**Hand-over note: glass lifter for a hire company**

I visited a company that hires mini-cranes to glaziers. It needs a crane-hung vacuum lifter with suction pads, and with powered tilt and rotation. Today four people turn heavy panes by hand.

What they need:

- Lift 360 kg of glass or other airtight sheet, from 350 x 350 mm up to 3.0 x 2.4 m. Panes get gripped up to 100 mm off centre.
- Pick up flat, set upright, and turn without end. A quarter tilt may take 25 s, a quarter turn 15 s. Both must stop and stay at any angle.
- Hold twice the rated load, flat and upright, at the lowest vacuum it passes as safe.
- After a power cut, sound an alarm and hold for five minutes. One burst hose should not drop the pane.
- Weigh 125 kg at most: their small crane lifts 500 kg.
- Hang on crane hooks up to 30 mm thick.
- Fit the van rack with its pads upright: 1.2 m wide, 0.75 m deep, 1.75 m high.
- Run from a 220 V, 50 Hz, 10 A site socket, drawing 1.3 kW at most.
- One operator works it from a wired hand control and steadies it by hand, at least half a metre from upright glass.
- Live outdoors, in dust and showers, with hirers who don't read instructions.

They want the first machines on hire this season, then 60 a year. It is a middle-priced machine: it must pay for itself in hire, but nobody will forgive a dropped pane.

We are a small steel fabricator with a machine shop. There is no money for press tools; a casting pattern and one small mould are the limit.

The designer's answer:

**What holds the glass**

The pane weighs 360 x 9.81 = 3.53 kN. Upright is the hard case, because only friction carries it. The smallest pane is 350 mm square, so a pad can't be much over 300 mm. I take 300 mm and set the alarm at -60 kPa. Inside a lip of 148 mm radius, that presses with 0.0688 m² x 60 kPa = 4.13 kN. With friction of 0.5 on dry glass, three pads give a factor of 1.75 and four give 2.3. So there are four, on a rectangle of 310 x 450 mm. Each has a ball valve, and a small pane is held by one pad with the other three shut.

The pads run on two circuits of two neighbours. Diagonal pairs would keep the load centred if one circuit failed, but their hoses would cross at the centre. I drew neighbours, and the check shows what that costs.

**What turns, and what stays on the hook**

Everything could ride on the turning head. Then the pump would work in every attitude, and mains would have to cross an endless joint. Instead a mast hangs from the hook and carries pump, valves and control boxes. A cradle hinges at its foot, and the head turns on the cradle. Only air crosses the turning joint, through a two-channel rotary union.

The mast's uprights are box tube, 41.3 x 101.6 x 2.5 mm, welded tight. Each is also the vacuum reserve of one circuit, 3.5 litres, which saves two tanks. With the pane upright, the hinge bends the mast below the jack with about 0.86 kN m. The jack stands to one side, so the nearer tube of 17.4 cm³ takes about 0.55 kN m of it, or 32 MPa.

The turning axis crosses the tilt axis, and the pad faces lie 132 mm ahead of it. A centred pane therefore asks most of the tilt drive when upright, 3.53 x 0.132 = 466 N m, and almost nothing when flat.

**Tilt**

A 0.37 kW motor gives 2.56 N m. Through a 100:1 worm at half efficiency that is 128 N m, about a quarter of what the hinge needs. A far bigger gearbox would cost mass, so I use a screw jack on a lever. The jack's arm about the hinge is 123 mm upright and 106 mm flat. Upright, the screw pulls 466 / 0.123 = 3.8 kN. The same motor, a 7.5:1 worm and a Tr20 x 4 screw give 8.6 kN.

The stroke is 223 mm at 12.3 mm/s, so a quarter tilt takes 18 s. The screw's lead angle is 4 degrees, so it locks itself, and a motor brake stops it creeping. A pane gripped off centre can push on the screw when flat, with 353 N m / 0.106 = 3.3 kN. The 15.5 mm core buckles at about 39 kN over 386 mm.

A safety nut runs unloaded 2 mm behind the bronze nut and takes the pull if that thread wears out. The screw reaches 15 mm further back than the bronze nut needs, or hardly any of the safety nut's thread would be engaged at flat. The gearbox cap is 57 mm deep to take the screw's end. Two proximity switches end the travel. If the one at 90 degrees fails, the cradle meets a block on each upright at 91.5.

**Rotation**

A pane 100 mm off centre asks 353 N m. A 0.25 kW motor on a 100:1 worm gives 86 N m, so I add a pinion of 13 teeth on a rim of 138, module 3. That gives about 870 N m, which I rate at 850, and 7.8 degrees a second. The largest pane has 443 kg m² and carries 60 N m s at that speed. A hard stop would jerk it on its pads, so the brake is set to only 1 N m.

The head turns on two opposed taper roller bearings, 40 mm in the bore. At the spindle's front shoulder the upright pane bends it with 3.53 x 0.124 = 438 N m, or 80 MPa beside the air passages. With the pane off centre and part tilted, that rises to about 103 MPa. The spindle is screwed to the finished head, so no weld comes near its seats.

Four arms of 38.1 x 31.75 x 3 mm tube carry the pads. Flat and off centre, the worst pad pulls 1.57 kN. Where the gear's bosses pierce the arm that makes 103 MPa, ignoring the metal of the bosses. The arms are S355.

**Making sixty a year**

The frame is sawn tube, laser-cut plate and turned pieces, welded in jigs. Seats that must line up are cut after welding. Only the pads need a pattern and a mould. Their aluminium backs are sand cast, with 2 degrees of draft and eight ribs, and the NBR rubber is moulded onto them. Motors, gearboxes, pump, valves and switchgear are bought.

**Air, wires and the operator**

The solenoid valves open to the reserve at rest, so a power cut means grip. Non-return valves at the mast's feet shut the reserves off from the pump. A sounder with its own cell reports the failure. The pump tops up between -65 and -72 kPa, and release takes two buttons together.

Control is by relays on rails, in two boxes beside the mast. The turning motor's lead and the two vacuum hoses cross the tilt hinge in slack loops. The operator steadies the lifter by a tube rail, whose bolts work as shear pins.

**Assembly and service**

Mast, cradle and head are welded, machined and painted first. The cradle gets its gearmotor and front bearing, and is pinned to the mast. The complete head is pressed in from the front, then come the rear bearing, lock nut and union. The jack follows, then the pump, valves and boxes. The turning gearbox's four screws lie outside the toothed wheel, so it comes off with the head in place.

**Check against the brief**

- 360 kg: the members worked out above carry it, at 103 MPa at most against a yield of 315 or more for S355 in these thicknesses; a proof load must confirm it. The pad stem's neck sees more, 1.21 kN x 38 mm / 212 mm³ = 217 MPa, so its steel must be ordered quenched and tempered. The spindle's shoulder is drawn sharp and needs a radius against fatigue. I am least sure of the 3 mm front plate, which may yield locally near the arms: its stress must be worked out.
- Twice the load: met by calculation for a centred pane, 4.7 flat, 2.3 upright and 2.1 at the worst tilt between them. Gripped 100 mm off centre, the worst pad keeps 2.6 flat but only 1.7 upright, so it is missed there. There must be six pads, on a circle of 0.31 m radius. The worst then carries 3.53 / 6 + 0.353 / (6 x 0.31) = 0.78 kN, for 4.13 x 0.5 / 0.78 = 2.6 at the same alarm. Wet glass and other sheet are to be tested: under a friction of 0.38, even six pads need a deeper vacuum.
- Small pane: met, with a 300 mm lip on 350 mm.
- Off-centre grip: met by both drives. Turning asks 353 of 850 N m, tilting at most 3.53 x √(0.132² + 0.1²) = 585 of 910 N m.
- Attitudes: flat pick-up and endless turning are met. Upright is missed with a full pane, which leans about 7 degrees. There is no mass left for a counterweight: can the buyer's glaziers work with that?
- Speed: met, 18 s for a quarter tilt and 11.5 s for a quarter turn. Holding at any angle is to be tested under load.
- Power cut: the alarm is met. Five minutes is to be tested, for the sounder's cell too; falling from -65 to -60 kPa allows each reserve about 35 ml of leakage a minute.
- Burst hose: missed at full load. Flat, each remaining pad would see 1.77 kN x 0.375 m = 662 N m of peel against 619. One circuit keeps a factor of two only up to about 170 kg flat, and about 120 kg upright with the failed pair to one side. Above that, there is only the alarm. A small pane on its one pad falls with the hose at any weight: it needs a strap, or two smaller pads instead, one on each circuit. The six pads must alternate between the circuits, for 3 x 4.13 x 0.5 / 3.53 = 1.75 upright on the three that remain. Off centre and part tilted that falls to about 1.1, to be tested with a hose pulled off.
- Mass: too close to call as drawn, and missed with six pads. The pieces add up to about 120 kg of the 125 allowed, above the 110 kg specified, and two more pads with their arms add about 6 kg. At least 2 kg must come off elsewhere, and the result be weighed.
- Hook: met, the shackle is 38 mm wide inside.
- Van rack: met, about 1.0 m wide, 0.66 m deep, and 1.57 m high with a pad straight down, or 1.60 m with six pads.
- Supply: met by calculation. The pump and both motors together would draw 6.7 A and 1.3 kW, and the 24 V supply adds about 35 W, which narrowly misses the power limit. So the contactors of tilt and turning lock each other out. That leaves pump and tilt at 4.5 A x 220 V = 0.99 kW at most, or 1.03 kW with the 24 V supply, to be tested. The tilt motor draws 11 A for a moment at start.
- Hands: met at the back of the rail, about 0.62 m from the glass; missed at the rail's sides, which run as near as 0.22 m and need hand guards. Met at the hand control too. Hung from its box on a short lead, it would be about 0.35 m from the glass. So it has a lead of about 1.1 m, and stands in a holder on the back of the rail, 0.59 m from upright glass and above flat glass. Let go in use, it can still drop onto a flat pane, or hang about 0.35 m from an upright one: a retracting lanyard must catch it.
- Dust and showers: to be tested. Box doors and cable entries are sealed, but the jack's screw is bare and needs grease. A wiper let into the nut's mouth keeps grit out of the thread.
- Hirers who don't read: missed. The alarm switches sit ahead of the ball valves, so the yellow lamp lights with a pad left shut. Each pad needs a vacuum indicator in the operator's sight.
- Price: not costed. Nor is a start this season shown: both must be worked out once six pads are drawn.

Two more weak spots remain. With a full pane upright, the lifter hangs about 7 degrees over, pads down, and the tilt can't correct it. A shackle far enough forward to cure this would bring the hook within about 50 mm of turning glass. And at the drive's rated 850 N m the rim's flanks see about 950 MPa before any load factors, so their life is to be tested. The off-centre pane asks less than half that torque.

The model below still has four pads. Where the arms, hoses and ball valves of six go, and which pieces give up the mass, is still to be worked out. Both hold up its release, and so does the buyer's answer on the lean.

design.py (build123d, millimetres) builds the pieces and their assembly, and ends with product, the parts list, where each made piece names the folder of its shop programs. Its other words: bodies: what moves as one, the first standing still; joins: how the copies of a body hold; joints: a tree, each at 0 in the pose drawn; stops: copies that meet at the end of a range; loops: pins that close a linkage; couples: gears, screws, belts and cables; springs: their two ends; cables: drawn only; order: each copy with the way it comes from, and how far; show: about six seconds of the product at work; stands: false if it is held, hung or bolted down; mounted: what a wall, door or bench holds; carries: the load of its use; yearly: how many are made in a year; spec: the ratings, loads, sizes and flows of such a product; turn: leaves its place by turning; drives: what moves each axis; tools: tool points with their payload; unit: two parts of one bought reducer or screw. Part 1 of 5:

FILE: design.py
"""Crane-hung vacuum lifter for 360 kg of glass: four pads on two circuits, powered tilt and rotation."""

import math

from build123d import *


# Heights are measured from the tilt axis, depths (y) from it toward the operator.
HUB_Z = 420.3  # tilt axis above the floor
HEAD_ANGLE = 43

# Stock sheet and plate
BOX_SHEET = 1.21
TRAY_SHEET = 2.66
SHEET = 3.04
PLATE = 6.35
THICK_PLATE = 9.53
LEVER_PLATE = 12.7
RIM_PLATE = 25.4

# Pipe threads, ISO 228: major diameter and pitch
G8, G8_PITCH = 9.728, 0.907  # G1/8
G4, G4_PITCH = 13.157, 1.337  # G1/4
SEAT_FIT, LIGHT_FIT, CUP_FIT = 0.01, 0.008, 0.018  # press on the radius of a bearing's seats: m5 for the front cone, k6 for the rear one, which the nut sets; P7 for the cups
CLEAR = {4: 4.5, 5: 5.5, 6: 6.6, 8: 9, 10: 11}  # clearance holes, ISO 273
TAP_DRILL = {4: 3.3, 6: 5, 8: 6.8, 10: 8.5, 12: 10.2, G8: 8.8, G4: 11.8}

# Mast; each upright is a sealed vacuum reserve
MAST_W, MAST_H, MAST_FRONT = 315, 1014, 17.5
UPRIGHT_W, UPRIGHT_D, TUBE_R = 41.275, 101.6, 4
UPRIGHT_WALL = 2.5
TOP_BAR_H, TOP_BAR_WALL = 50.8, 3
HOSE_HOLE, HOSE_HOLE_X = 25, 44
MAST_MID, MAST_BACK = MAST_FRONT + UPRIGHT_D / 2, MAST_FRONT + UPRIGHT_D
MAST_INNER = MAST_W / 2 - UPRIGHT_W
UPRIGHT_X = MAST_INNER + UPRIGHT_W / 2
UPRIGHT_L = MAST_H - SHEET - PLATE
PORT_HOLE, TOP_PORT_Z, FOOT_PORT_Z = 10, 868, 25
STUB_D, STUB_L, STUB_TAP = 19.05, 28, 13
LUG_L, LUG_H, LUG_R = 140, 50, 6
LUG_HOLE, LUG_PITCH, LUG_HOLE_Z = 19, 45, 29
SHACKLE_BAR, SHACKLE_GAP, SHACKLE_H, SHACKLE_PIN = 16, 38, 99, 16
SHACKLE_Y = MAST_FRONT + LUG_L / 2 - LUG_PITCH
SHACKLE_Z = MAST_H + LUG_HOLE_Z + (LUG_HOLE - SHACKLE_PIN) / 2 - 0.05
SHELF_Z, SHELF_BACK, SHELF_GUSSET, SHELF_TIP = 552, 278, 105, 20
GUIDE_ROD, GUIDE_W, GUIDE_L, GUIDE_Y, GUIDE_Z = 5, 40, 38, 42, 516  # wire loop round the two hoses
RAIL_D, RAIL_WALL, RAIL_W, RAIL_R = 31.75, 2, 870, 80
RAIL_FRONT, RAIL_BACK, RAIL_Z = 100, 510, 182
SLEEVE_D, SLEEVE_WALL, SLEEVE_L = 38.1, 2.8, 95
RAIL_START, RAIL_BOLT_X, RAIL_BOLT_HOLE = 172, (191, 241), 6.2  # the bolts work as shear pins
CROSS_D, CROSS_WALL, CROSS_Y, CROSS_Z = 31.75, 3, 102, 174

# Trays and control boxes; u runs to the operator's right, v up, from the middle of a box
BOX_X, BOX_Z = 317, 573
TRAY_W, TRAY_H, TRAY_FLANGE, TRAY_TIP = 312, 324, 78, 22
WINDOW_W, WINDOW_H, WINDOW_R, WINDOW_X = 220, 225, 50, 310
BOX_SCREW_X, BOX_SCREW_V = (175, 347), 140
RISER_X = 196  # the suction tubes run down here
BOX_W, BOX_H, BOX_D, BOX_LIP = 312, 310, 160, 15
DOOR_W, DOOR_H, DOOR_D, DOOR_GAP = 304, 302, 13, 2
DOOR_FACE = BOX_D + DOOR_GAP + DOOR_D
DOOR_HINGE_D, DOOR_HINGE_L, DOOR_HINGE_V, DOOR_PIN = 8, 40, 100, 4
DOOR_HINGE_U, DOOR_HINGE_W = DOOR_W / 2 + DOOR_HINGE_D / 2 + 0.3, BOX_D + DOOR_HINGE_D / 2 + 0.3
CLINCH_HOLE = 8.7  # self-clinching nut M6
LATCH_U, LATCH_HOLE = 112, 20.2
LAMP_PITCH, LAMP_V, LAMP_HOLE = 75, 69, 22.3
ISOLATOR_V, ISOLATOR_HOLE, ISOLATOR_PITCH = -55, 12, 44
DUCT_U = (-104, 44)
LOOM_AT = (-40, 105)
DIN_L, DIN_PITCH, DIN_V = 266, 250, 62  # top-hat rail 35 x 7.5, EN 60715
BUZZER_V, BUZZER_W, BUZZER_SCREWS = 62, 80, [(50, 0), (-50, 25), (-50, -25)]
SOUND_HOLE, SOUND_PITCH = 3, 5.5
GLAND = {12: (15, 6.6), 16: (19, 10.4), 20: (24, 12.6), 25: (29, 17)}  # thread: spanner size, bore
# Gland holes: wall, thread, place along the wall, depth from the box's back
POWER_GLANDS = [("inner", 20, 122, 105), ("inner", 20, 10, 105), ("inner", 25, -128, 105), ("bottom", 16, 9, 75)]
DRIVE_GLANDS = [("inner", 12, -93, 105), ("inner", 25, -128, 105), ("bottom", 16, -138, 28), ("bottom", 16, -138, 62), ("outer", 16, -68, 95)]
PENDANT_W, PENDANT_D, PENDANT_H = 77, 62, 364
BOOT_H = 168
HOLDER_W, HOLDER_D, HOLDER_H, HOLDER_X = PENDANT_W + 5.5, PENDANT_D + 5.5, 50, -100  # the pendant stands in it, on the back of the rail
BUTTON_PITCH, BUTTON_FIRST = 30, 80
LINK_D, SENSOR_LEAD_D = 14, 3

# Pump and valve group
PUMP_AXIS_H, PUMP_FRONT, PUMP_BACK, PUMP_FOOT = 63, 40, 300, 8  # IEC frame 63, B3
PUMP_HOLES = [(x, y) for x in (-50, 50) for y in (150, 230)]
PUMP_HEAD_X, PUMP_HEAD_Y, PUMP_HEAD_TOP = -8, 85, 176
BLOCK, BLOCK_T, BLOCK_Z, BLOCK_SCREWS = 50.8, 25.4, 622, 41
BLOCK_ROW, BLOCK_TAP = 10, 9
VALVE_X, VALVE_W, VALVE_TOP, VALVE_H, VALVE_PORT = 59, 32, 840, 74, 62
TEE_HALF, GAUGE_D, GAUGE_C = 14, 62, 40.5
MANIFOLD_Z, MANIFOLD_PITCH, FILTER_TOP = 880, 22, 815
HOSE_D, HOSE_BORE, TUBE_D, PILOT_D, SENSE_D = 14, 9, 8, 6, 4

# Tilt hinge
HINGE_PIN, HINGE_BUSH, HINGE_PLAY = 20, 25, 0.06
HINGE_BLOCK_W, HINGE_BLOCK_H, HINGE_BLOCK_TOP = 38.1, 55, 6
HINGE_BLOCK_X = UPRIGHT_X - HINGE_BLOCK_W / 2
BUSH_FLANGE_D, BUSH_FLANGE, END_PLAY = 31, 2.5, 0.6
KNUCKLE_D, KNUCKLE_L = 34.925, 48
KNUCKLE_END = HINGE_BLOCK_X - BUSH_FLANGE - END_PLAY
PIN_HEAD_D, PIN_HEAD, PIN_L = 28, 6, 84
PIN_SCREW_X, PIN_GROOVE_D, PIN_GROOVE_W = 88, 17, 8.5
SENSOR_D, SENSOR_L, SENSOR_GAP = 12, 50, 2.5
SENSOR_BRACKET_W, SENSOR_BRACKET_AT, SENSOR_BRACKET_LEG, SENSOR_AT = 50, 24, 42, 50
UP_SENSOR_X, FLAT_SENSOR_X = 80, 101
STOP_ANGLE, STOP_AT, STOP_SIZE = 91.5, 94, 30  # a block on each upright meets the cradle, should the sensor at 90 degrees fail

# Worm gearmotors: size 063 gearbox with an IEC 71 B14 motor
WORM_CENTRES, GEARBOX_W, GEARBOX_H, GEARBOX_T = 63, 144, 174, 103
GEARBOX_FACE, GEARBOX_SPIGOT, GEARBOX_PCD, GEARBOX_BOSS, GEARBOX_TAP = 53, 80, 95, 110, 18
HOLLOW_BORE, HOLLOW_D, HOLLOW_END = 28, 45, 56
MOTOR_FLANGE, MOTOR_L, MOTOR_D, COWL_D, COWL_L = 95, 233, 122, 134, 52
CAP_H, CAP_T = 57, 3  # deep enough for the jack screw's end
KEY_W, KEY_L, KEY_TOP = 8, 50, 17  # DIN 6885 keys
TILT_WORM, TURN_WORM = 7.5, 100

# Tilt jack; s runs from the gearbox's middle toward the eye
JACK_X, JACK_Y, JACK_Z = -54, 210, 312
EYE_Y, EYE_Z, EYE_R, EYE_PIN, EYE_BUSH = 5, 158, 16, 16, 18
JACK_ANGLE = math.degrees(math.atan2(JACK_Z - EYE_Z, JACK_Y - EYE_Y))
EYE_S = math.hypot(JACK_Z - EYE_Z, JACK_Y - EYE_Y)
TRUNNION_S, TRUNNION_FLATS, TRUNNION_SEAT, TRUNNION_THREAD, TRUNNION_PLAY = 93, 103, 5, 18, 1
TRUNNION_Y = JACK_Y - TRUNNION_S * math.cos(math.radians(JACK_ANGLE))
TRUNNION_Z = JACK_Z - TRUNNION_S * math.sin(math.radians(JACK_ANGLE))
TRUNNION_HEX, TRUNNION_HEAD, BRACKET_R = 19.05, 7, 19
BRACKET_OFFSET = MAST_INNER + JACK_X - THICK_PLATE  # from the jack's axis to each bracket
JACK_BEARING = dict(bore=30, od=55, t=17, cup=13, roller=5.9, n=19, angle=15.996, lean=14.064, apex=-76.837, s=87.448)  # 32006
HOUSING_START, HOUSING_END, HOUSING_WEB, HOUSING_WEB_D, HOUSING_SPIGOT = 69, 129, (84, 103), 48, 2
GREASE_S, GREASE_TAP, GREASE_HOLE = sum(HOUSING_WEB) / 2, 9, 4  # one nipple feeds both bearings and, through the sleeve, the screw

SLEEVE_START, SLEEVE_END, SLEEVE_HEAD, SLEEVE_BORE, SLEEVE_KEY_DEPTH = -30, 161, 40, 21, 2.2
SLEEVE_KEY_S = 8
NUT_THREAD, NUT_NOSE, NUT_BODY = 32, 18, 22
SAFETY_D, SAFETY_L, WEAR_GAP, DOG_W, DOG_L = 30, 15, 2, 6, 6  # safety nut
WIPER_D, WIPER_T = 28, 5  # in the lead nut's mouth
SCREW_D, SCREW_LEAD, SCREW_START, SCREW_TAIL, SCREW_TAIL_L = 20, 4, -103.5, 16, 19  # Tr20 x 4
CLEVIS_W, CLEVIS_H, CLEVIS_L, CLEVIS_THROAT, CLEVIS_SLOT = 40, 31.75, 70, 45, 13.5
JACK_STROKE = math.hypot(TRUNNION_Y + EYE_Z, TRUNNION_Z - EYE_Y) + TRUNNION_S - EYE_S

# Cradle; w runs from the tilt axis toward the pads
HUB_D, HUB_FRONT, HUB_BACK, HUB_WEB, HUB_WEB_D = 82.55, 18, -70, (-11, -41), 61
HUB_BEARING = dict(bore=40, od=68, t=19, cup=14.5, roller=6.6, n=22, angle=13.856, lean=12.358, apex=-114.304, s=126.157)  # 32008
HUB_SEAL_D = 72
CRADLE_TOP, CRADLE_SHOULDER, CRADLE_WAIST, CRADLE_END_R = 68, -118, -150, 62
CRADLE_FRONT = 1.5  # the fittings of a pad that is pressed in pass 5 clear of the plate
CRADLE_BACK = THICK_PLATE - CRADLE_FRONT
RIB_H, RIB_TIP = 60, 16
WEB_Z, WEB_END, WEB_FORK, WEB_SLOT = -HUB_D / 2, 112, 28, 13.5
GEARBOX_Y, PINION_HOLE, SINK_D = 73, 52, 18
MODULE, WHEEL_TEETH, PINION_TEETH, TOOTH_SHIFT, BACKLASH = 3, 138, 13, 0.3, 0.3
GEAR_CENTRES = MODULE * (WHEEL_TEETH + PINION_TEETH) / 2
PINION_W, PINION_NECK = (7, 34), 32
PINION_WASHER_D, PINION_TAP = 37, 22

# Spindle and rotary union
SPINDLE_BOSS, SPINDLE_BACK, SPINDLE_THREAD = 50, -84, 15
FLANGE_D, FLANGE_T, FLANGE_PCD, FLANGE_SCREWS, SPIGOT_D = 88, 8, 70, 6, 40
SPACER_L, SEAL_W = 11, 8
PASSAGE_R, PASSAGE_D, PASSAGE_DEPTH = 11.5, 8, 78
DOWEL, DOWEL_L, DOWEL_R = 4, 12, 13
ROTOR_D, ROTOR_L, ROTOR_FLANGE_D, ROTOR_FLANGE = 44, 70, 50, 3
ORING_AT, ORING_GROOVE_D, ORING_GROOVE_W = (12, 36, 60), 39.2, 4
CHANNEL_AT, CHANNEL_D, CHANNEL_W, ROTOR_HOLE = (24, 48), 38, 6, 6
RECESS_W, RECESS_DEPTH, RECESS_RAMP = 9, 0.8, 20  # at each port of the union's bore, so that the O-rings slide in over no edge
FACE_RING_D, FACE_RING_DEPTH = 12, 1.15
UNION_D, UNION_BORE, UNION_PLAY = 76.2, 44.1, 0.2
UNION_PORT_ANGLE, UNION_PORT_FLAT, UNION_SCREW_AT = 235, 37, 17
UNION_CAP_D, UNION_CAP_T = 60, 5

# Head
PAD_X, PAD_Y, PAD_FACE = 155, 225, 132
PAD_R, PAD_ANGLE = math.hypot(PAD_X, PAD_Y), math.degrees(math.atan2(PAD_Y, PAD_X))
ARM_ANGLES = (PAD_ANGLE, 180 - PAD_ANGLE, 180 + PAD_ANGLE, -PAD_ANGLE)
RIM_BACK, RIM_BORE, WEB_BORE = 11, 386, 300
ARM_W, ARM_H, ARM_WALL, ARM_START, ARM_END = 38.1, 31.75, 3, 43, 296
GEAR_SEAT, SEAT_PROUD = RIM_BACK + RIM_PLATE, 1  # centre block and bosses stand proud of the arms, and are faced to this plane after welding
ARM_BACK = GEAR_SEAT + SEAT_PROUD
ARM_FRONT = ARM_BACK + ARM_H
CENTRE_D, CENTRE_PILOT, CENTRE_RELIEF_D, CENTRE_TAP = 95, 20, 42, 15
RING_SCREW_R, RING_SCREW_PITCH = 174, 18
BOSS_D, BOSS_HOLE, BOSS_TAP = 12.7, 12.8, 17
GEAR_DOWEL, GEAR_DOWEL_L, GEAR_DOWEL_HOLE = 8, 10, 8.1  # a dowel bush round each screw
FRONT_PLATE_D, BACK_PLATE_D, BACK_PLATE_BORE = 320, 299, 110
SPINDLE_FRONT, ELBOW_NECK = ARM_FRONT + SHEET, 11
GUIDE_D, GUIDE_FLANGE_D, GUIDE_BORE, GUIDE_PROUD = 28, 31, 22, 3
STEM_BUSH, STEM_BUSH_L, STEM_BUSH_SUNK = 20, 10, 0.5
STEM_D, STEM_BORE, STEM_HEX, STEM_HEAD, STEM_THREAD, STEM_THREAD_L = 19.94, 9.5, 28.575, 20, 16, 22
KEY_SCREW_L, DOG_POINT, DOG_POINT_L, STEM_KEYWAY, STEM_KEYWAY_FLOOR = 12, 4, 3.25, 4.2, 6.8  # a dog point keeps the stem from turning
STEM_SEAL_D, STEM_SEAL_DEPTH = 16.5, 3  # an O-ring in the thread's relief keeps air out of the pad
STEM_SEAL_LEAD, STEM_SEAL_RAMP, STEM_SEAL_ROUND = 1, 20, 0.2  # the pad's lead-in for that O-ring, to ISO 3601-2: length, angle, radius of both edges
STEM_SEAT, PAD_TRAVEL = ARM_BACK - GUIDE_PROUD, 6
VALVE_SIDES = (1, -1, 1, -1)  # each ball valve lies square to its arm, on the side of its partner pad
SPRING_WIRE, SPRING_D, SPRING_COILS, SPRING_FREE = 2.5, 34, 3, 36
PAD_D, PAD_H, PAD_LIP, PAD_BED, PAD_BED_R = 300, 38, 2.5, 8, 116
PAD_STEP_R, PAD_STEP_H, PAD_TOP_R, PAD_MOUTH, PAD_FLARE = 110, 19, 100, 23, 33
PAD_FILTER_D, PAD_FILTER_T = 23.4, 3
PAD_GROOVES, PAD_GROOVE_W, PAD_GROOVE_H = (51, 58, 65, 85, 92, 99, 106, 113), 4, 2
PAD_CHANNEL_W, PAD_CHANNEL_H, PAD_CHANNEL_L = 11, 3, 96
PAD_RELIEF = 1  # beyond the channels the bed stands back, so that the vacuum reaches the lip
PAD_CHANNEL_ANGLES = (0, 60, 0, 60)
BACK_R, BACK_Z, BACK_FLOOR, BACK_WALL_R, BACK_WALL = 95, 15, 6, 77, 6
BACK_RIBS, BACK_RIB_W, BACK_RIB_H, BACK_BOSS_R, DRAFT = 8, 5, 33, 17, 2
STEM_L = PAD_FACE - PAD_H - STEM_SEAT
SPRING_L = PAD_FACE - PAD_H - ARM_FRONT

UP = (Align.CENTER, Align.CENTER, Align.MIN)
DOWN = (Align.CENTER, Align.CENTER, Align.MAX)
X, Y, Z = Vector(1, 0, 0), Vector(0, 1, 0), Vector(0, 0, 1)


def at(origin, z_dir=Z, x_dir=None):
    """A place whose z axis points along z_dir."""
    return Plane(origin, x_dir or (Y if abs(Vector(z_dir).X) > 0.9 else X), z_dir).location


def polar(r, angle):
    return r * math.cos(math.radians(angle)), r * math.sin(math.radians(angle))


def outline(points, plane=Plane.XY):
    """A polygon on a plane; a third number rounds that corner."""
    with BuildSketch(plane) as sketch:
        Polygon(*[p[:2] for p in points], align=None)
        for p in points:
            if len(p) > 2:
                fillet(sketch.vertices().sort_by_distance((p[0], p[1], 0))[0], p[2])
    return sketch.sketch


def turned(points):
    """Half the section of a round piece, as (radius, height)."""
    return outline(points, Plane.XZ)


def hexagon(across, z, height):
    """A hexagon prism with its corners chamfered at both ends."""
    corner, drop = across / math.sqrt(3) + 0.02, 0.05 * across
    with BuildPart() as prism:
        with BuildSketch(Plane.XY.offset(z)):
            RegularPolygon(across / 2, 6, major_radius=False)
        extrude(amount=height)
        revolve(turned([(0, z), (0.48 * across, z), (corner, z + drop), (corner, z + height - drop), (0.48 * across, z + height), (0, z + height)]), Axis.Z, mode=Mode.INTERSECT)
    return prism.part


def blind(d, depth):
    """Section of a drilled hole that starts at z = 0 and ends in a 140 degree point."""
    return [(d / 2, -depth), (0, -depth - d / 2 * math.tan(math.radians(20)))]


def drilled(d, depth, thread=0, thread_depth=0):
    """The room of a blind hole along -z, tapped at its mouth if a thread is given."""
    mouth = [(thread / 2, 0), (thread / 2, -thread_depth), (d / 2, -thread_depth)] if thread else [(d / 2, 0)]
    with BuildPart() as hole:
        revolve(turned([(0, 0), *mouth, *blind(d, depth)]), Axis.Z)
    return hole.part


def bend(edge, length, t):
    """A right-angle bend of inside radius t. edge: x along the bend, y outward, on the sheet's underside. Gives the bend and the flange's plane."""
    with BuildPart() as knee:
        with BuildSketch(Plane(edge.origin, edge.y_dir, edge.x_dir)):
            with Locations((0, 2 * t)):
                Circle(2 * t)
                Circle(t, mode=Mode.SUBTRACT)
            Rectangle(2 * t, 2 * t, align=Align.MIN, mode=Mode.INTERSECT)
        extrude(amount=length / 2, both=True)
    return knee.part, Plane(edge.origin + (edge.y_dir + edge.z_dir) * 2 * t, edge.x_dir, -edge.y_dir)


def gear_outline(teeth, shift):
    """Involute teeth, 20 degrees, with one tooth on the x axis."""
    pitch, angle = MODULE * teeth / 2, math.radians(20)
    base, tip, root = pitch * math.cos(angle), pitch + MODULE * (1 + shift), pitch - MODULE * (1.25 - shift)
    involute = lambda a: math.tan(a) - a
    half = (MODULE * (math.pi / 2 + 2 * shift * math.tan(angle)) - BACKLASH) / (2 * pitch) + involute(angle)
    flank = lambda r: math.degrees(half - involute(math.acos(min(base / r, 1))))
    foot = max(base, root)
    radii = [foot, (2 * foot + tip) / 3, tip]
    edges = []
    for k in range(teeth):
        a, following = 360 * k / teeth, 360 * (k + 1) / teeth
        for side in (-1, 1):
            edges.append(Edge.make_three_point_arc(*[polar(r, a + side * flank(r)) for r in radii]))
            if root < base:
                edges.append(Edge.make_line(polar(root, a + side * flank(root)), polar(base, a + side * flank(base))))
        edges.append(Edge.make_three_point_arc(polar(tip, a - flank(tip)), polar(tip, a), polar(tip, a + flank(tip))))
        edges.append(Edge.make_three_point_arc(polar(root, a + flank(root)), polar(root, (a + following) / 2), polar(root, following - flank(root))))
    return Face(Wire(edges))


# Mast


def box_tube(w, h, wall):
    with BuildSketch() as section:
        RectangleRounded(w, h, TUBE_R)
        RectangleRounded(w - 2 * wall, h - 2 * wall, TUBE_R - wall, mode=Mode.SUBTRACT)
    return section.sketch


def make_upright():
    with BuildPart() as upright:
        extrude(box_tube(UPRIGHT_W, UPRIGHT_D, UPRIGHT_WALL), UPRIGHT_L)
        with Locations(at((-UPRIGHT_W / 2, 0, TOP_PORT_Z - PLATE), -X), at((UPRIGHT_W / 2, 0, FOOT_PORT_Z - PLATE), X)):
            Hole(PORT_HOLE / 2, 2 * UPRIGHT_WALL)
    return upright.part


def make_upright_cap():
    with BuildPart() as cap:
        with BuildSketch():
            RectangleRounded(UPRIGHT_W, UPRIGHT_D, TUBE_R)
        extrude(amount=SHEET)
    return cap.part


def make_drain_cap():
    """The floor of a reserve. Water settles here, under the pump's port, and is let out by a plug"""
    with BuildPart() as cap:
        with BuildSketch():
            RectangleRounded(UPRIGHT_W, UPRIGHT_D, TUBE_R)
        extrude(amount=PLATE)
        Hole(G8 / 2)  # G1/8
    return cap.part


def make_top_bar():
    with BuildPart() as bar:
        extrude(box_tube(UPRIGHT_D, TOP_BAR_H, TOP_BAR_WALL), MAST_INNER, both=True)
        with Locations(*[at((GUIDE_Y - MAST_MID, -TOP_BAR_H / 2, side * HOSE_HOLE_X), -Y) for side in (-1, 1)]):
            Hole(HOSE_HOLE / 2, 2 * TOP_BAR_WALL)
    return bar.part


def make_lug():
    with BuildPart() as lug:
        with BuildSketch():
            add(outline([(-LUG_L / 2, 0), (LUG_L / 2, 0, LUG_R), (LUG_L / 2, LUG_H, LUG_R), (-LUG_L / 2, LUG_H, LUG_R)]))
            with Locations((0, LUG_HOLE_Z)), GridLocations(LUG_PITCH, 0, 3, 1):
                Circle(LUG_HOLE / 2, mode=Mode.SUBTRACT)
        extrude(amount=THICK_PLATE)
    return lug.part


STUB_OUTSIDE = [(STUB_D / 2, 0), (STUB_D / 2, STUB_L - 0.5), (STUB_D / 2 - 0.5, STUB_L)]


def make_port_stub():
    with BuildPart() as stub:
        revolve(turned([(TAP_DRILL[G4] / 2, 0), *STUB_OUTSIDE, (TAP_DRILL[G4] / 2, STUB_L)]), Axis.Z)
        with Locations((0, 0, STUB_L)):
            Hole(G4 / 2, STUB_TAP)  # G1/4
    return stub.part


def make_shelf():
    half, length = MAST_W / 2 - 2 * SHEET, SHELF_BACK - MAST_BACK
    with BuildPart() as shelf:
        with BuildSketch():
            add(outline([(-MAST_INNER, MAST_FRONT + TUBE_R), (MAST_INNER, MAST_FRONT + TUBE_R), (MAST_INNER, MAST_BACK), (half, MAST_BACK), (half, SHELF_BACK), (-half, SHELF_BACK), (-half, MAST_BACK), (-MAST_INNER, MAST_BACK)]))
            with Locations(*PUMP_HOLES):
                Circle(CLEAR[6] / 2, mode=Mode.SUBTRACT)
            with Locations((GUIDE_L / 2 - MAST_INNER, GUIDE_Y)):
                Rectangle(GUIDE_L, GUIDE_W + 2, mode=Mode.SUBTRACT)  # the hoses pass here
        extrude(amount=SHEET)
        for side in (-1, 1):
            knee, flange = bend(Plane((side * half, MAST_BACK + length / 2, 0), -side * Y, Z), length, SHEET)
            add(knee)
            gusset = [(length / 2, 0), (length / 2, SHELF_GUSSET), (length / 2 - SHELF_TIP, SHELF_GUSSET), (-length / 2, SHELF_TIP), (-length / 2, 0)]
            extrude(outline([(side * u, v) for u, v in gusset], flange), SHEET, dir=flange.z_dir)
    return shelf.part


def make_tray():
    """The bracket of one control box: x runs outward from the upright."""
    half, edge = TRAY_H / 2 - 2 * TRAY_SHEET, MAST_W / 2
    with BuildPart() as tray:
        with BuildSketch():
            Rectangle(TRAY_W, 2 * half, align=(Align.MIN, Align.CENTER))
            with Locations((WINDOW_X - edge, 0)):
                RectangleRounded(WINDOW_W, WINDOW_H, WINDOW_R, mode=Mode.SUBTRACT)
            with Locations(*[(x - edge, side * BOX_SCREW_V) for x in BOX_SCREW_X for side in (-1, 1)]):
                Circle(CLEAR[6] / 2, mode=Mode.SUBTRACT)
        extrude(amount=TRAY_SHEET)
        for side in (-1, 1):
            knee, flange = bend(Plane((TRAY_W / 2, side * half, 0), side * X, Z), TRAY_W, TRAY_SHEET)
            add(knee)
            taper = [(0, 0), (TRAY_W, 0), (TRAY_W, TRAY_TIP, 3), (2 * (RISER_X - edge), TRAY_FLANGE, 20), (0, TRAY_FLANGE)]
            extrude(outline([(side * (p[0] - TRAY_W / 2), *p[1:]) for p in taper], flange), TRAY_SHEET, dir=flange.z_dir)
            with Locations(at((RISER_X - edge, side * TRAY_H / 2, MAST_BACK - MAST_MID), side * Y)):
                Hole(16.2 / 2, 2 * TRAY_SHEET)  # gland M16
    return tray.part


def make_rail_sleeve():
    with BuildPart() as sleeve:
        Cylinder(SLEEVE_D / 2, SLEEVE_L, align=UP)
        Hole(SLEEVE_D / 2 - SLEEVE_WALL)
        with Locations(*[at((0, 0, x - MAST_W / 2), Y) for x in RAIL_BOLT_X]):
            Hole(RAIL_BOLT_HOLE / 2)
    return sleeve.part


def make_cross_tube():
    with BuildPart() as tube:
        Cylinder(CROSS_D / 2, 2 * MAST_INNER)
        Hole(CROSS_D / 2 - CROSS_WALL)
    return tube.part


def make_rail_half():
    """Half of the guide rail; the two are butt welded at the back."""
    side = RAIL_W / 2 - RAIL_D / 2
    with BuildPart() as rail:
        with BuildLine() as path:
            FilletPolyline((RAIL_START, RAIL_FRONT), (side, RAIL_FRONT), (side, RAIL_BACK), (0, RAIL_BACK), radius=RAIL_R)
        with BuildSketch(Plane((RAIL_START, RAIL_FRONT, 0), Y, X)):
            Circle(RAIL_D / 2)
            Circle(RAIL_D / 2 - RAIL_WALL, mode=Mode.SUBTRACT)
        sweep(path=path.line)
        with Locations(*[(x, RAIL_FRONT) for x in RAIL_BOLT_X]):
            Hole(RAIL_BOLT_HOLE / 2)
    return rail.part


def make_hose_guide():
    with BuildPart() as guide:
        with BuildLine() as path:
            FilletPolyline((0, -GUIDE_W / 2), (GUIDE_L, -GUIDE_W / 2), (GUIDE_L, GUIDE_W / 2), (0, GUIDE_W / 2), radius=2 * GUIDE_ROD)
        with BuildSketch(Plane((0, -GUIDE_W / 2, 0), Y, X)):
            Circle(GUIDE_ROD / 2)
        sweep(path=path.line)
    return guide.part


def make_hinge_block():
    with BuildPart() as block:
        with BuildSketch():
            with BuildLine():
                top = (MAST_FRONT - HINGE_BLOCK_TOP, HINGE_BLOCK_H)
                touch = polar(MAST_FRONT, math.degrees(math.atan2(top[1], top[0]) + math.acos(MAST_FRONT / math.hypot(*top))))
                Polyline((MAST_FRONT, 0), (MAST_FRONT, HINGE_BLOCK_H), top, touch)
                ThreePointArc(touch, (0, -MAST_FRONT), (MAST_FRONT, 0))
            make_face()
        extrude(amount=HINGE_BLOCK_W)
        Hole(HINGE_BUSH / 2)
        chamfer(block.edges().filter_by(GeomType.CIRCLE).filter_by(lambda e: e.radius < MAST_FRONT - 1), 0.5)
    return block.part


BUSH_L = BUSH_FLANGE + HINGE_BLOCK_W - 1
BUSH_R, BUSH_BORE_R = HINGE_BUSH / 2 + 0.025, HINGE_PIN / 2 + 0.02  # the 0.05 press closes the bore to size
BUSH_OUTSIDE = [(BUSH_FLANGE_D / 2, 0), (BUSH_FLANGE_D / 2, BUSH_FLANGE), (BUSH_R, BUSH_FLANGE), (BUSH_R, BUSH_L - 1), (BUSH_R - 0.5, BUSH_L)]
BUSH_INSIDE = [(BUSH_BORE_R + 0.5, BUSH_L), (BUSH_BORE_R, BUSH_L - 0.5), (BUSH_BORE_R, 0)]


def make_hinge_bush():
    with BuildPart() as bush:
        revolve(turned(BUSH_OUTSIDE + BUSH_INSIDE), Axis.Z)
    return bush.part


PIN_R, PIN_HEAD_X = (HINGE_PIN - HINGE_PLAY) / 2, HINGE_BLOCK_X + HINGE_BLOCK_W + END_PLAY
PIN_OUTSIDE = [(PIN_HEAD_D / 2 - 1, -PIN_HEAD), (PIN_HEAD_D / 2, 1 - PIN_HEAD), (PIN_HEAD_D / 2, 0), (PIN_R, 0), (PIN_R, PIN_L - 1), (PIN_R - 1, PIN_L)]


def make_hinge_pin():
    with BuildPart() as pin:
        revolve(turned([(0, -PIN_HEAD), *PIN_OUTSIDE, (0, PIN_L)]), Axis.Z)
        with BuildSketch(Plane.XZ), Locations((PIN_GROOVE_D / 2, PIN_HEAD_X - PIN_SCREW_X)):  # for the set screw
            Rectangle(HINGE_PIN, PIN_GROOVE_W, align=(Align.MIN, Align.CENTER))
        revolve(axis=Axis.Z, mode=Mode.SUBTRACT)
    return pin.part


def make_outer_bracket():
    """Carries the jack's outer trunnion; it lies on the inside of the upright."""
    with BuildPart() as bracket:
        with BuildSketch():
            add(outline([(MAST_MID, TRUNNION_Z - 45, 5), (MAST_BACK - TUBE_R, TRUNNION_Z - 45, 5), (TRUNNION_Y + BRACKET_R, TRUNNION_Z - BRACKET_R, 15), (TRUNNION_Y + BRACKET_R, TRUNNION_Z + BRACKET_R, 15), (MAST_MID, TRUNNION_Z + 35, 5)]))
            with Locations((TRUNNION_Y, TRUNNION_Z)):
                Circle(EYE_BUSH / 2, mode=Mode.SUBTRACT)
        extrude(amount=THICK_PLATE)
    return bracket.part


def make_inner_bracket():
    """Carries the jack's inner trunnion; the cross tube passes through its foot."""
    foot = CROSS_D / 2 + 10
    with BuildPart() as bracket:
        with BuildSketch():
            add(outline([(CROSS_Y - foot, CROSS_Z - foot, 20), (CROSS_Y + foot, CROSS_Z - foot, 20), (TRUNNION_Y + BRACKET_R, TRUNNION_Z - 5, 20), (TRUNNION_Y + BRACKET_R, TRUNNION_Z + BRACKET_R, 15), (TRUNNION_Y - BRACKET_R, TRUNNION_Z + BRACKET_R, 20), (CROSS_Y - foot, CROSS_Z + 15, 20)]))
            with Locations((TRUNNION_Y, TRUNNION_Z)):
                Circle(EYE_BUSH / 2, mode=Mode.SUBTRACT)
            with Locations((CROSS_Y, CROSS_Z)):
                Circle(CROSS_D / 2 + 0.15, mode=Mode.SUBTRACT)
        extrude(amount=THICK_PLATE)
    return bracket.part


def make_tilt_stop():
    with BuildPart() as stop:
        with BuildSketch():
            RectangleRounded(STOP_SIZE, STOP_SIZE, 3)
        extrude(amount=LEVER_PLATE)
    return stop.part


def make_sensor_bracket():
    """x runs inward from the upright; each leg holds one limit sensor."""
    leg, hole = SENSOR_BRACKET_LEG - 2 * SHEET, SENSOR_AT - SENSOR_BRACKET_AT
    with BuildPart() as bracket:
        knee, flange = bend(Plane((SENSOR_BRACKET_W / 2, -2 * SHEET, 0), X, Z), SENSOR_BRACKET_W, SHEET)
        add(knee)
        extrude(outline([(0, -2 * SHEET), (0, -SENSOR_BRACKET_LEG), (SENSOR_BRACKET_W, -SENSOR_BRACKET_LEG, 5), (SENSOR_BRACKET_W, -2 * SHEET)]), SHEET, dir=Z)
        extrude(outline([(-SENSOR_BRACKET_W / 2, 0), (SENSOR_BRACKET_W / 2, 0), (SENSOR_BRACKET_W / 2, leg, 5), (-SENSOR_BRACKET_W / 2, leg)], flange), SHEET, dir=flange.z_dir)
        with Locations(at((MAST_INNER - FLAT_SENSOR_X, -hole, 0), -Z), at((MAST_INNER - UP_SENSOR_X, 0, hole), Y)):
            Hole(SENSOR_D / 2 + 0.25, 2 * SHEET)
    return bracket.part


# Control boxes


def lip(edge, length):
    """The bend and the mitred return lip that the door's gasket lies on."""
    t = BOX_SHEET
    half, wide = length / 2 - 2 * t - 0.3, BOX_LIP - 2 * t
    with BuildPart() as rim:
        knee, flange = bend(edge, 2 * half, t)
        add(knee)
        extrude(outline([(-half, 0), (half, 0), (half - wide, wide), (wide - half, wide)], flange), t, dir=flange.z_dir)
    return rim.part


def folded_pan(w, h, d):
    t = BOX_SHEET
    with BuildPart() as pan:
        Box(w - 4 * t, h - 4 * t, t, align=UP)
        for out, reach, length in ((X, w, h), (-X, w, h), (Y, h, w), (-Y, h, w)):
            knee, wall = bend(Plane(out * (reach / 2 - 2 * t), out.cross(Z), Z), length - 4 * t, t)
            add(knee)
            high, half = d - 2 * t, length / 2 - t - 0.15
            extrude(outline([(-half, 0), (half, 0), (half, high), (-half, high)], wall), t, dir=wall.z_dir)
    return pan.part


def make_pendant_holder():
    """A pocket on the guide rail; rain runs out at its open corners."""
    return folded_pan(HOLDER_W, HOLDER_D, HOLDER_H)


def gland_place(inner, wall, along, depth):
    """The outside of a box's wall at a gland; inner is the side (1 or -1) on which the mast lies."""
    out = {"inner": X * inner, "outer": X * -inner, "bottom": -Y}[wall]
    return at((along, -BOX_H / 2, depth) if wall == "bottom" else (out.X * BOX_W / 2, along, depth), out, Z)


def box_screws(inner):
    return [(inner * (BOX_X - x), side * BOX_SCREW_V) for x in BOX_SCREW_X for side in (-1, 1)]


def box_body(inner, glands):
    """Back and sides in one piece."""
    t, high = BOX_SHEET, BOX_D - 4 * BOX_SHEET
    with BuildPart() as box:
        Box(BOX_W - 4 * t, BOX_H, t, align=UP)
        for out in (X, -X):
            knee, side = bend(Plane(out * (BOX_W / 2 - 2 * t), out.cross(Z), Z), BOX_H, t)
            add(knee)
            extrude(outline([(-BOX_H / 2, 0), (BOX_H / 2, 0), (BOX_H / 2, high), (-BOX_H / 2, high)], side), t, dir=side.z_dir)
            add(lip(Plane(side.origin + Z * high, side.x_dir, side.z_dir), BOX_H))
        with Locations(*box_screws(inner)):
            Hole(CLINCH_HOLE / 2, 2 * BOX_SHEET)
        with GridLocations(DIN_PITCH, 2 * DIN_V, 2, 2):
            Hole(5 / 2, 2 * BOX_SHEET)  # clinch studs M5
        for wall, thread, along, depth in glands:
            if wall != "bottom":
                with Locations(gland_place(inner, wall, along, depth)):
                    Hole(thread / 2 + 0.1, 2 * BOX_SHEET)
    return box.part


def box_end(glands):
    """Top or floor of a box, welded in between its sides; y runs from the box's back."""
    t, half = BOX_SHEET, BOX_W / 2 - BOX_SHEET
    with BuildPart() as end:
        extrude(outline([(-half, t, 1.5), (half, t, 1.5), (half, BOX_D - 2 * t), (-half, BOX_D - 2 * t)]), t, dir=Z)
        add(lip(Plane((0, BOX_D - 2 * t, 0), X, Z), BOX_W))
        for wall, thread, along, depth in glands:
            if wall == "bottom":
                with Locations((-along, depth)):
                    Hole(thread / 2 + 0.1, 2 * t)
    return end.part


def make_box_top():
    return box_end([])


def make_power_floor():
    return box_end(POWER_GLANDS)


def make_drive_floor():
    return box_end(DRIVE_GLANDS)


BUZZER_AT = at((BOX_SHEET - BOX_W / 2, BUZZER_V, BUZZER_W), X, Y)


def make_power_box():
    with BuildPart() as box:
        add(box_body(1, POWER_GLANDS))
        with Locations(BUZZER_AT):
            with Locations(*BUZZER_SCREWS):
                Hole(CLEAR[4] / 2, 2 * BOX_SHEET)
            with Locations((0, 0), *[polar(SOUND_PITCH, 60 * k) for k in range(6)]):
                Hole(SOUND_HOLE / 2, 2 * BOX_SHEET)
    return box.part


def make_drive_box():
    return box_body(-1, DRIVE_GLANDS)


def make_drive_door():
    """Built face down: x runs to the operator's left."""
    with BuildPart() as door:
        add(folded_pan(DOOR_W, DOOR_H, DOOR_D))
        with Locations((LATCH_U, 0)):
            Hole(LATCH_HOLE / 2)
    return door.part


def make_power_door():
    with BuildPart() as door:
        add(folded_pan(DOOR_W, DOOR_H, DOOR_D))
        with Locations((-LATCH_U, 0)):
            Hole(LATCH_HOLE / 2)
        with Locations((0, LAMP_V)), GridLocations(LAMP_PITCH, 0, 3, 1):
            Hole(LAMP_HOLE / 2)  # 22 mm panel lamps, IEC 60947-5-1
        with Locations((0, ISOLATOR_V)):
            Hole(ISOLATOR_HOLE / 2)
            with GridLocations(ISOLATOR_PITCH, ISOLATOR_PITCH, 2, 2):
                Hole(CLEAR[4] / 2)
        with Locations(*[(-u, 0) for u in DUCT_U]):
            Hole(CLEAR[4] / 2)
    return door.part


# Suction block on the pump: place and outward direction of each port

BLOCK_PORTS = [at((side * BLOCK / 2, row * BLOCK_ROW, BLOCK_T / 2), side * X, Y) for side in (-1, 1) for row in (1, -1)]
BLOCK_PORTS += [at((0, side * BLOCK / 2, BLOCK_T / 2), side * Y, -side * X) for side in (1, -1)] + [at((0, BLOCK_ROW, BLOCK_T), Z, (-1, -0.8, 0))]


def make_suction_block():
    with BuildPart() as block:
        Box(BLOCK, BLOCK, BLOCK_T, align=UP)
        with GridLocations(BLOCK_SCREWS, BLOCK_SCREWS, 2, 2):
            Hole(CLEAR[4] / 2)
        with Locations(*BLOCK_PORTS[:6]):
            Hole(TAP_DRILL[G8] / 2, BLOCK / 2 + 1)
            Hole(G8 / 2, BLOCK_TAP)  # G1/8
        with Locations(BLOCK_PORTS[6]):
            add(drilled(TAP_DRILL[G8], BLOCK_T / 2, G8, BLOCK_TAP - 2), mode=Mode.SUBTRACT)
    return block.part


# Tilt jack

GEARBOX_HOLES = [polar(GEARBOX_PCD / 2, 45 + 90 * k) for k in range(4)]
TRUNNION_TAP = (TRUNNION_FLATS - HOUSING_WEB_D) / 2
JACK_SEAT = JACK_BEARING["od"] / 2 - CUP_FIT
HOUSING_BACK, HOUSING_SPIGOT_R = HOUSING_START - HOUSING_SPIGOT, GEARBOX_SPIGOT / 2 - 0.02
HOUSING_OUTSIDE = [(HOUSING_SPIGOT_R - 0.5, HOUSING_BACK), (HOUSING_SPIGOT_R, HOUSING_BACK + 0.5), (HOUSING_SPIGOT_R, HOUSING_START), (GEARBOX_BOSS / 2 - 0.5, HOUSING_START), (GEARBOX_BOSS / 2, HOUSING_START + 0.5),
                   (GEARBOX_BOSS / 2, HOUSING_END - 2), (GEARBOX_BOSS / 2 - 2, HOUSING_END)]
HOUSING_FRONT = [(JACK_SEAT + 0.5, HOUSING_END), (JACK_SEAT, HOUSING_END - 1), (JACK_SEAT, HOUSING_WEB[1]), (HOUSING_WEB_D / 2, HOUSING_WEB[1])]
HOUSING_REAR = [(HOUSING_WEB_D / 2, HOUSING_WEB[0]), (JACK_SEAT, HOUSING_WEB[0]), (JACK_SEAT, HOUSING_BACK + 1), (JACK_SEAT + 0.5, HOUSING_BACK)]
GREASE_AT = at((0, GEARBOX_BOSS / 2 - 0.5, GREASE_S), Y)


def make_jack_housing():
    with BuildPart() as housing:
        revolve(turned(HOUSING_OUTSIDE + HOUSING_FRONT + HOUSING_REAR), Axis.Z)
        Box(TRUNNION_FLATS, 2 * GEARBOX_BOSS, HOUSING_END, align=UP, mode=Mode.INTERSECT)
        with Locations(*GEARBOX_HOLES):
            Hole(CLEAR[8] / 2)
        with Locations(*[at((side * TRUNNION_FLATS / 2, 0, TRUNNION_S), side * X) for side in (-1, 1)]):
            Hole(EYE_PIN / 2, TRUNNION_SEAT)  # carries the pin's shank, so that its thread takes no shear
            Hole(10 / 2, TRUNNION_TAP + 2)
        with Locations(GREASE_AT):
            Cylinder(10 / 2, 1, align=UP, mode=Mode.SUBTRACT)
            Hole(6 / 2, GREASE_TAP)
            Hole(TAP_DRILL[6] / 2, GEARBOX_BOSS / 2)
    return housing.part


JACK_SPACER_L = HOUSING_START - GEARBOX_FACE
JACK_SPACER_OUTSIDE = [(GEARBOX_BOSS / 2, 0), (GEARBOX_BOSS / 2, JACK_SPACER_L - 0.5), (GEARBOX_BOSS / 2 - 0.5, JACK_SPACER_L)]
JACK_SPACER_INSIDE = [(GEARBOX_SPIGOT / 2 + 0.5, JACK_SPACER_L), (GEARBOX_SPIGOT / 2, JACK_SPACER_L - 0.5), (GEARBOX_SPIGOT / 2, 0.5), (GEARBOX_SPIGOT / 2 + 0.5, 0)]


def make_jack_spacer():
    """Goes on with the gearbox; until then the lock nut stands free behind the housing, for a hook spanner."""
    with BuildPart() as spacer:
        revolve(turned(JACK_SPACER_OUTSIDE + JACK_SPACER_INSIDE), Axis.Z)
        with Locations(*GEARBOX_HOLES):
            Hole(CLEAR[8] / 2)
    return spacer.part


TRUNNION_L, TRUNNION_R = BRACKET_OFFSET + THICK_PLATE + TRUNNION_PLAY - TRUNNION_FLATS / 2 + TRUNNION_SEAT, (EYE_PIN - HINGE_PLAY) / 2
TRUNNION_OUTSIDE = [(TRUNNION_R, 0), (TRUNNION_R, TRUNNION_L - 0.3), (TRUNNION_R - 0.3, TRUNNION_L), (5, TRUNNION_L), (5, TRUNNION_L + TRUNNION_THREAD - 1), (4, TRUNNION_L + TRUNNION_THREAD)]
TRUNNION_RELIEF = (8, 2.65)


def relief(d, z, width):
    """Section of a groove down to diameter d, from z upward."""
    return turned([(d / 2, z), (d / 2 + 20, z), (d / 2 + 20, z + width), (d / 2, z + width)])


def make_trunnion_pin():
    with BuildPart() as pin:
        with BuildSketch():
            RegularPolygon(TRUNNION_HEX / 2, 6, major_radius=False)
        extrude(amount=-TRUNNION_HEAD)
        revolve(turned([(0, 0), *TRUNNION_OUTSIDE, (0, TRUNNION_OUTSIDE[-1][1])]), Axis.Z)
        revolve(relief(TRUNNION_RELIEF[0], TRUNNION_L, TRUNNION_RELIEF[1]), Axis.Z, mode=Mode.SUBTRACT)
    return pin.part


SLEEVE_SEATS = (HOUSING_WEB[0] - JACK_BEARING["t"], HOUSING_WEB[1] + JACK_BEARING["t"])
SLEEVE_R, SLEEVE_THREAD = HOLLOW_BORE / 2 - 0.015, HOLLOW_END + 1.5
SLEEVE_SEAT, SLEEVE_RELIEF = JACK_BEARING["bore"] / 2, (27.8, SLEEVE_SEATS[0] + 1, 3.15)
SLEEVE_OUTSIDE = [(SLEEVE_R - 1, SLEEVE_START), (SLEEVE_R, SLEEVE_START + 1), (SLEEVE_R, SLEEVE_THREAD), (SLEEVE_SEAT + LIGHT_FIT, SLEEVE_THREAD + 1), (SLEEVE_SEAT + LIGHT_FIT, HOUSING_WEB[1] - 2), (SLEEVE_SEAT + SEAT_FIT, HOUSING_WEB[1] - 1),
                  (SLEEVE_SEAT + SEAT_FIT, SLEEVE_SEATS[1]), (SLEEVE_HEAD / 2 - 1, SLEEVE_SEATS[1]), (SLEEVE_HEAD / 2, SLEEVE_SEATS[1] + 1.5), (SLEEVE_HEAD / 2, SLEEVE_END)]
SLEEVE_MOUTH = [(SLEEVE_BORE / 2, SLEEVE_START + 4), (SLEEVE_BORE / 2 + 1.5, SLEEVE_START)]  # leads the screw's tail in
SLEEVE_TAP, SAFETY_S = NUT_NOSE + 3, SLEEVE_END - NUT_NOSE - WEAR_GAP - SAFETY_L
SLEEVE_POCKET = SAFETY_S - WEAR_GAP


def make_drive_sleeve():
    """Keyed in the gearbox; it turns the nut, and the screw runs back into it."""
    with BuildPart() as sleeve:
        revolve(turned([*SLEEVE_MOUTH, *SLEEVE_OUTSIDE, (SLEEVE_BORE / 2, SLEEVE_END)]), Axis.Z)
        revolve(relief(*SLEEVE_RELIEF), Axis.Z, mode=Mode.SUBTRACT)
        with Locations((0, 0, SLEEVE_END)):
            Hole(NUT_THREAD / 2, SLEEVE_TAP)  # M32 x 1.5
            Hole(NUT_THREAD / 2 - 0.75, SLEEVE_END - SLEEVE_POCKET)
        with BuildSketch(Plane((0, HOLLOW_BORE / 2 - SLEEVE_KEY_DEPTH, SLEEVE_KEY_S), Z, Y)):
            SlotOverall(KEY_L, KEY_W)
        extrude(amount=KEY_W, mode=Mode.SUBTRACT)
        with Locations(at((0, SLEEVE_HEAD / 2, SLEEVE_END - NUT_NOSE / 2), Y)):
            Hole(4 / 2, 8)  # set screw
        with Locations(at((0, SLEEVE_SEAT, GREASE_S), Y)):
            Hole(GREASE_HOLE / 2, 8)
    return sleeve.part


CLEVIS_SLOT_END = CLEVIS_THROAT - 2


def make_clevis():
    """The pin lies along x at the origin, the screw enters from +z."""
    with BuildPart() as clevis:
        extrude(outline([(-CLEVIS_H / 2, -CLEVIS_H / 2, 10), (CLEVIS_H / 2, -CLEVIS_H / 2, 10), (CLEVIS_H / 2, CLEVIS_L), (-CLEVIS_H / 2, CLEVIS_L)], Plane.YZ), CLEVIS_W / 2, both=True)
        with BuildSketch(Plane.XZ):
            SlotCenterToCenter(2 * CLEVIS_SLOT_END, CLEVIS_SLOT, rotation=90)
        extrude(amount=CLEVIS_H, both=True, mode=Mode.SUBTRACT)
        with Locations(at((0, 0, 0), X)):
            Hole(EYE_PIN / 2)
        with Locations((0, 0, CLEVIS_L)):
            Hole(SCREW_TAIL / 2, CLEVIS_L - CLEVIS_SLOT_END + 5)  # M16 x 1.5
        with Locations(at((CLEVIS_W / 2, 0, CLEVIS_L - SCREW_TAIL_L / 2), X)):
            Hole(6 / 2, CLEVIS_W / 2)  # set screw
    return clevis.part


# Cradle

# Of the gearbox's eight holes, these four lie outside the wheel, so that the gearmotor comes off with the head in place.
SEAT_HOLES = [polar(GEARBOX_PCD / 2, a) for a in (0, -45, -135, 180)]


def make_cradle_plate():
    notch, side, half = KNUCKLE_END - KNUCKLE_L, KNUCKLE_END - 2, KNUCKLE_D / 2 + 0.15
    right = [(CRADLE_END_R, -GEAR_CENTRES - CRADLE_END_R, CRADLE_END_R - 2), (CRADLE_END_R, CRADLE_WAIST, 20), (side, CRADLE_SHOULDER, 10), (side, -half), (notch, -half), (notch, half), (side, half), (side, CRADLE_TOP, 20)]
    with BuildPart() as plate:
        with BuildSketch():
            add(outline(right + [(-p[0], *p[1:]) for p in right[::-1]]))
            Circle(HUB_D / 2 + 0.15, mode=Mode.SUBTRACT)
            with Locations((0, -GEAR_CENTRES)):
                Circle(PINION_HOLE / 2, mode=Mode.SUBTRACT)
        extrude(amount=THICK_PLATE)
        with Locations(*[(x, y - GEAR_CENTRES, THICK_PLATE) for x, y in SEAT_HOLES]):
            CounterSinkHole(CLEAR[8] / 2, SINK_D / 2, counter_sink_angle=90)
    return plate.part


HUB_SEAT = HUB_BEARING["od"] / 2 - CUP_FIT
HUB_OUTSIDE = [(HUB_D / 2 - 1, HUB_BACK), (HUB_D / 2, HUB_BACK + 1), (HUB_D / 2, HUB_FRONT - 1), (HUB_D / 2 - 1, HUB_FRONT)]

HUB_FRONT_BORE = [(HUB_SEAL_D / 2 + 0.5, HUB_FRONT), (HUB_SEAL_D / 2, HUB_FRONT - 1), (HUB_SEAL_D / 2, HUB_FRONT - SEAL_W), (HUB_SEAT + 0.5, HUB_FRONT - SEAL_W), (HUB_SEAT, HUB_FRONT - SEAL_W - 1), (HUB_SEAT, HUB_WEB[0]), (HUB_WEB_D / 2, HUB_WEB[0])]
HUB_REAR_BORE = [(HUB_WEB_D / 2, HUB_WEB[1]), (HUB_SEAT, HUB_WEB[1]), (HUB_SEAT, HUB_BACK + SEAL_W + 1), (HUB_SEAT + 0.5, HUB_BACK + SEAL_W), (HUB_SEAL_D / 2, HUB_BACK + SEAL_W), (HUB_SEAL_D / 2, HUB_BACK + 1), (HUB_SEAL_D / 2 + 0.5, HUB_BACK)]


def make_hub():
    with BuildPart() as hub:
        revolve(turned(HUB_OUTSIDE + HUB_FRONT_BORE + HUB_REAR_BORE), Axis.Z)
    return hub.part


KNUCKLE_INSIDE = [(HINGE_PIN / 2 + 0.5, KNUCKLE_L), (HINGE_PIN / 2, KNUCKLE_L - 0.5), (HINGE_PIN / 2, 0)]
KNUCKLE_OUTSIDE = [(KNUCKLE_D / 2, 0), (KNUCKLE_D / 2, KNUCKLE_L - 0.5), (KNUCKLE_D / 2 - 0.5, KNUCKLE_L)]
KNUCKLE_SCREW = KNUCKLE_L - KNUCKLE_END + PIN_SCREW_X


def make_knuckle():
    with BuildPart() as knuckle:
        revolve(turned(KNUCKLE_OUTSIDE + KNUCKLE_INSIDE), Axis.Z)
        with Locations(at((KNUCKLE_D / 2, 0, KNUCKLE_SCREW), X)):
            Hole(8 / 2, KNUCKLE_D / 2)  # set screw
    return knuckle.part


RIB_FOOT = [(CRADLE_BACK, CRADLE_WAIST), (RIB_TIP, CRADLE_WAIST, 3), (RIB_H, WEB_Z - 10, 20)]


def make_lever():
    """The cradle's long rib; the jack pulls on its eye."""
    with BuildPart() as lever:
        with BuildSketch():
            add(outline([*RIB_FOOT, (RIB_H, 40, 20), (EYE_Y + EYE_R - 1, EYE_Z - CLEVIS_THROAT - 5, 20), (EYE_Y + EYE_R - 1, EYE_Z + EYE_R, EYE_R - 1), (EYE_Y - EYE_R, EYE_Z + EYE_R, EYE_R - 1), (EYE_Y - EYE_R, CRADLE_TOP, 3), (CRADLE_BACK, CRADLE_TOP)]))
            with Locations((EYE_Y, EYE_Z)):
                Circle(EYE_BUSH / 2, mode=Mode.SUBTRACT)
        extrude(amount=LEVER_PLATE)
    return lever.part


def make_rib():
    with BuildPart() as rib:
        extrude(outline([*RIB_FOOT, (RIB_H, -20, 20), (RIB_TIP, CRADLE_TOP - 10, 3), (CRADLE_BACK, CRADLE_TOP - 10)]), THICK_PLATE, dir=Z)
    return rib.part


RIB_X = -JACK_X - LEVER_PLATE / 2


def make_cradle_web():
    """Ties lever and rib together; its fork holds the union against turning."""
    right = [(RIB_X, CRADLE_BACK), (RIB_X, RIB_H - 5, 3), (WEB_FORK / 2, RIB_H + 20, 10), (WEB_FORK / 2, WEB_END, 2), (WEB_SLOT / 2, WEB_END, 2), (WEB_SLOT / 2, WEB_END - 22, 6)]
    with BuildPart() as web:
        extrude(outline(right + [(-p[0], *p[1:]) for p in right[::-1]]), PLATE, dir=Z)
    return web.part


SEAT_L = GEARBOX_Y - GEARBOX_FACE - CRADLE_BACK
SEAT_OUTSIDE = [(GEARBOX_BOSS / 2, 0), (GEARBOX_BOSS / 2, SEAT_L - 0.5), (GEARBOX_BOSS / 2 - 0.5, SEAT_L)]
SEAT_INSIDE = [(GEARBOX_SPIGOT / 2 + 0.5, SEAT_L), (GEARBOX_SPIGOT / 2, SEAT_L - 0.5), (GEARBOX_SPIGOT / 2, 0)]


def make_gearbox_seat():
    with BuildPart() as seat:
        revolve(turned(SEAT_OUTSIDE + SEAT_INSIDE), Axis.Z)
        with Locations(*SEAT_HOLES):
            Hole(CLEAR[8] / 2)
    return seat.part


PINION_TIP = MODULE * (PINION_TEETH / 2 + 1 + TOOTH_SHIFT)
PINION_BACK, PINION_SHOULDER = 1 - GEARBOX_Y - HOLLOW_END, HOLLOW_END - GEARBOX_Y
PINION_SHAFT = [(SLEEVE_R - 1, PINION_BACK), (SLEEVE_R, PINION_BACK + 1), (SLEEVE_R, PINION_SHOULDER), (PINION_NECK / 2, PINION_SHOULDER), (PINION_NECK / 2, PINION_W[0])]
PINION_KEY_DEPTH = 4


def make_pinion():
    with BuildPart() as pinion:
        revolve(turned([(0, PINION_BACK), *PINION_SHAFT, (0, PINION_W[0])]), Axis.Z)
        extrude(Pos(0, 0, PINION_W[0]) * gear_outline(PINION_TEETH, TOOTH_SHIFT), PINION_W[1] - PINION_W[0], dir=Z)
        with BuildSketch(Plane((0, HOLLOW_BORE / 2 - PINION_KEY_DEPTH, -GEARBOX_Y), Z, Y)):
            SlotOverall(KEY_L, KEY_W)
        extrude(amount=KEY_W, mode=Mode.SUBTRACT)
        with Locations(at((0, 0, PINION_BACK), -Z)):
            add(drilled(TAP_DRILL[10], PINION_TAP + 5, 10, PINION_TAP), mode=Mode.SUBTRACT)
    return pinion.part


def make_pinion_washer():
    with BuildPart() as washer:
        Cylinder(PINION_WASHER_D / 2, SHEET, align=UP)
        Hole(CLEAR[10] / 2)
    return washer.part


# Spindle and rotary union

SPINDLE_SEATS = (HUB_WEB[1] - HUB_BEARING["t"], HUB_WEB[0] + HUB_BEARING["t"])
SPINDLE_R = HUB_BEARING["bore"] / 2
SPINDLE_RELIEF = (37.8, SPINDLE_BACK + SPINDLE_THREAD, 3.15)
FLANGE_BACK, SPIGOT_R = GEAR_SEAT - FLANGE_T, SPIGOT_D / 2 - 0.01
SPINDLE_OUTSIDE = [(SPINDLE_R - 1.2, SPINDLE_BACK), (SPINDLE_R + LIGHT_FIT, SPINDLE_BACK + 1.2), (SPINDLE_R + LIGHT_FIT, HUB_WEB[0] - 2), (SPINDLE_R + SEAT_FIT, HUB_WEB[0] - 1), (SPINDLE_R + SEAT_FIT, SPINDLE_SEATS[1]),
                   (SPINDLE_BOSS / 2 - 1, SPINDLE_SEATS[1]), (SPINDLE_BOSS / 2, SPINDLE_SEATS[1] + 2), (SPINDLE_BOSS / 2, FLANGE_BACK - 1.5), (SPINDLE_BOSS / 2 + 1.5, FLANGE_BACK),
                   (FLANGE_D / 2 - 0.5, FLANGE_BACK), (FLANGE_D / 2, FLANGE_BACK + 0.5), (FLANGE_D / 2, GEAR_SEAT)]
SPINDLE_SPIGOT = [(FLANGE_D / 2, GEAR_SEAT), (SPIGOT_R, GEAR_SEAT), (SPIGOT_R, SPINDLE_FRONT - 1), (SPIGOT_R - 1, SPINDLE_FRONT)]
SPINDLE_PORT_TAP, SPINDLE_SCREW_TAP = 11, 18
FLANGE_HOLES = [polar(FLANGE_PCD / 2, 360 * (k + 0.5) / FLANGE_SCREWS) for k in range(FLANGE_SCREWS)]
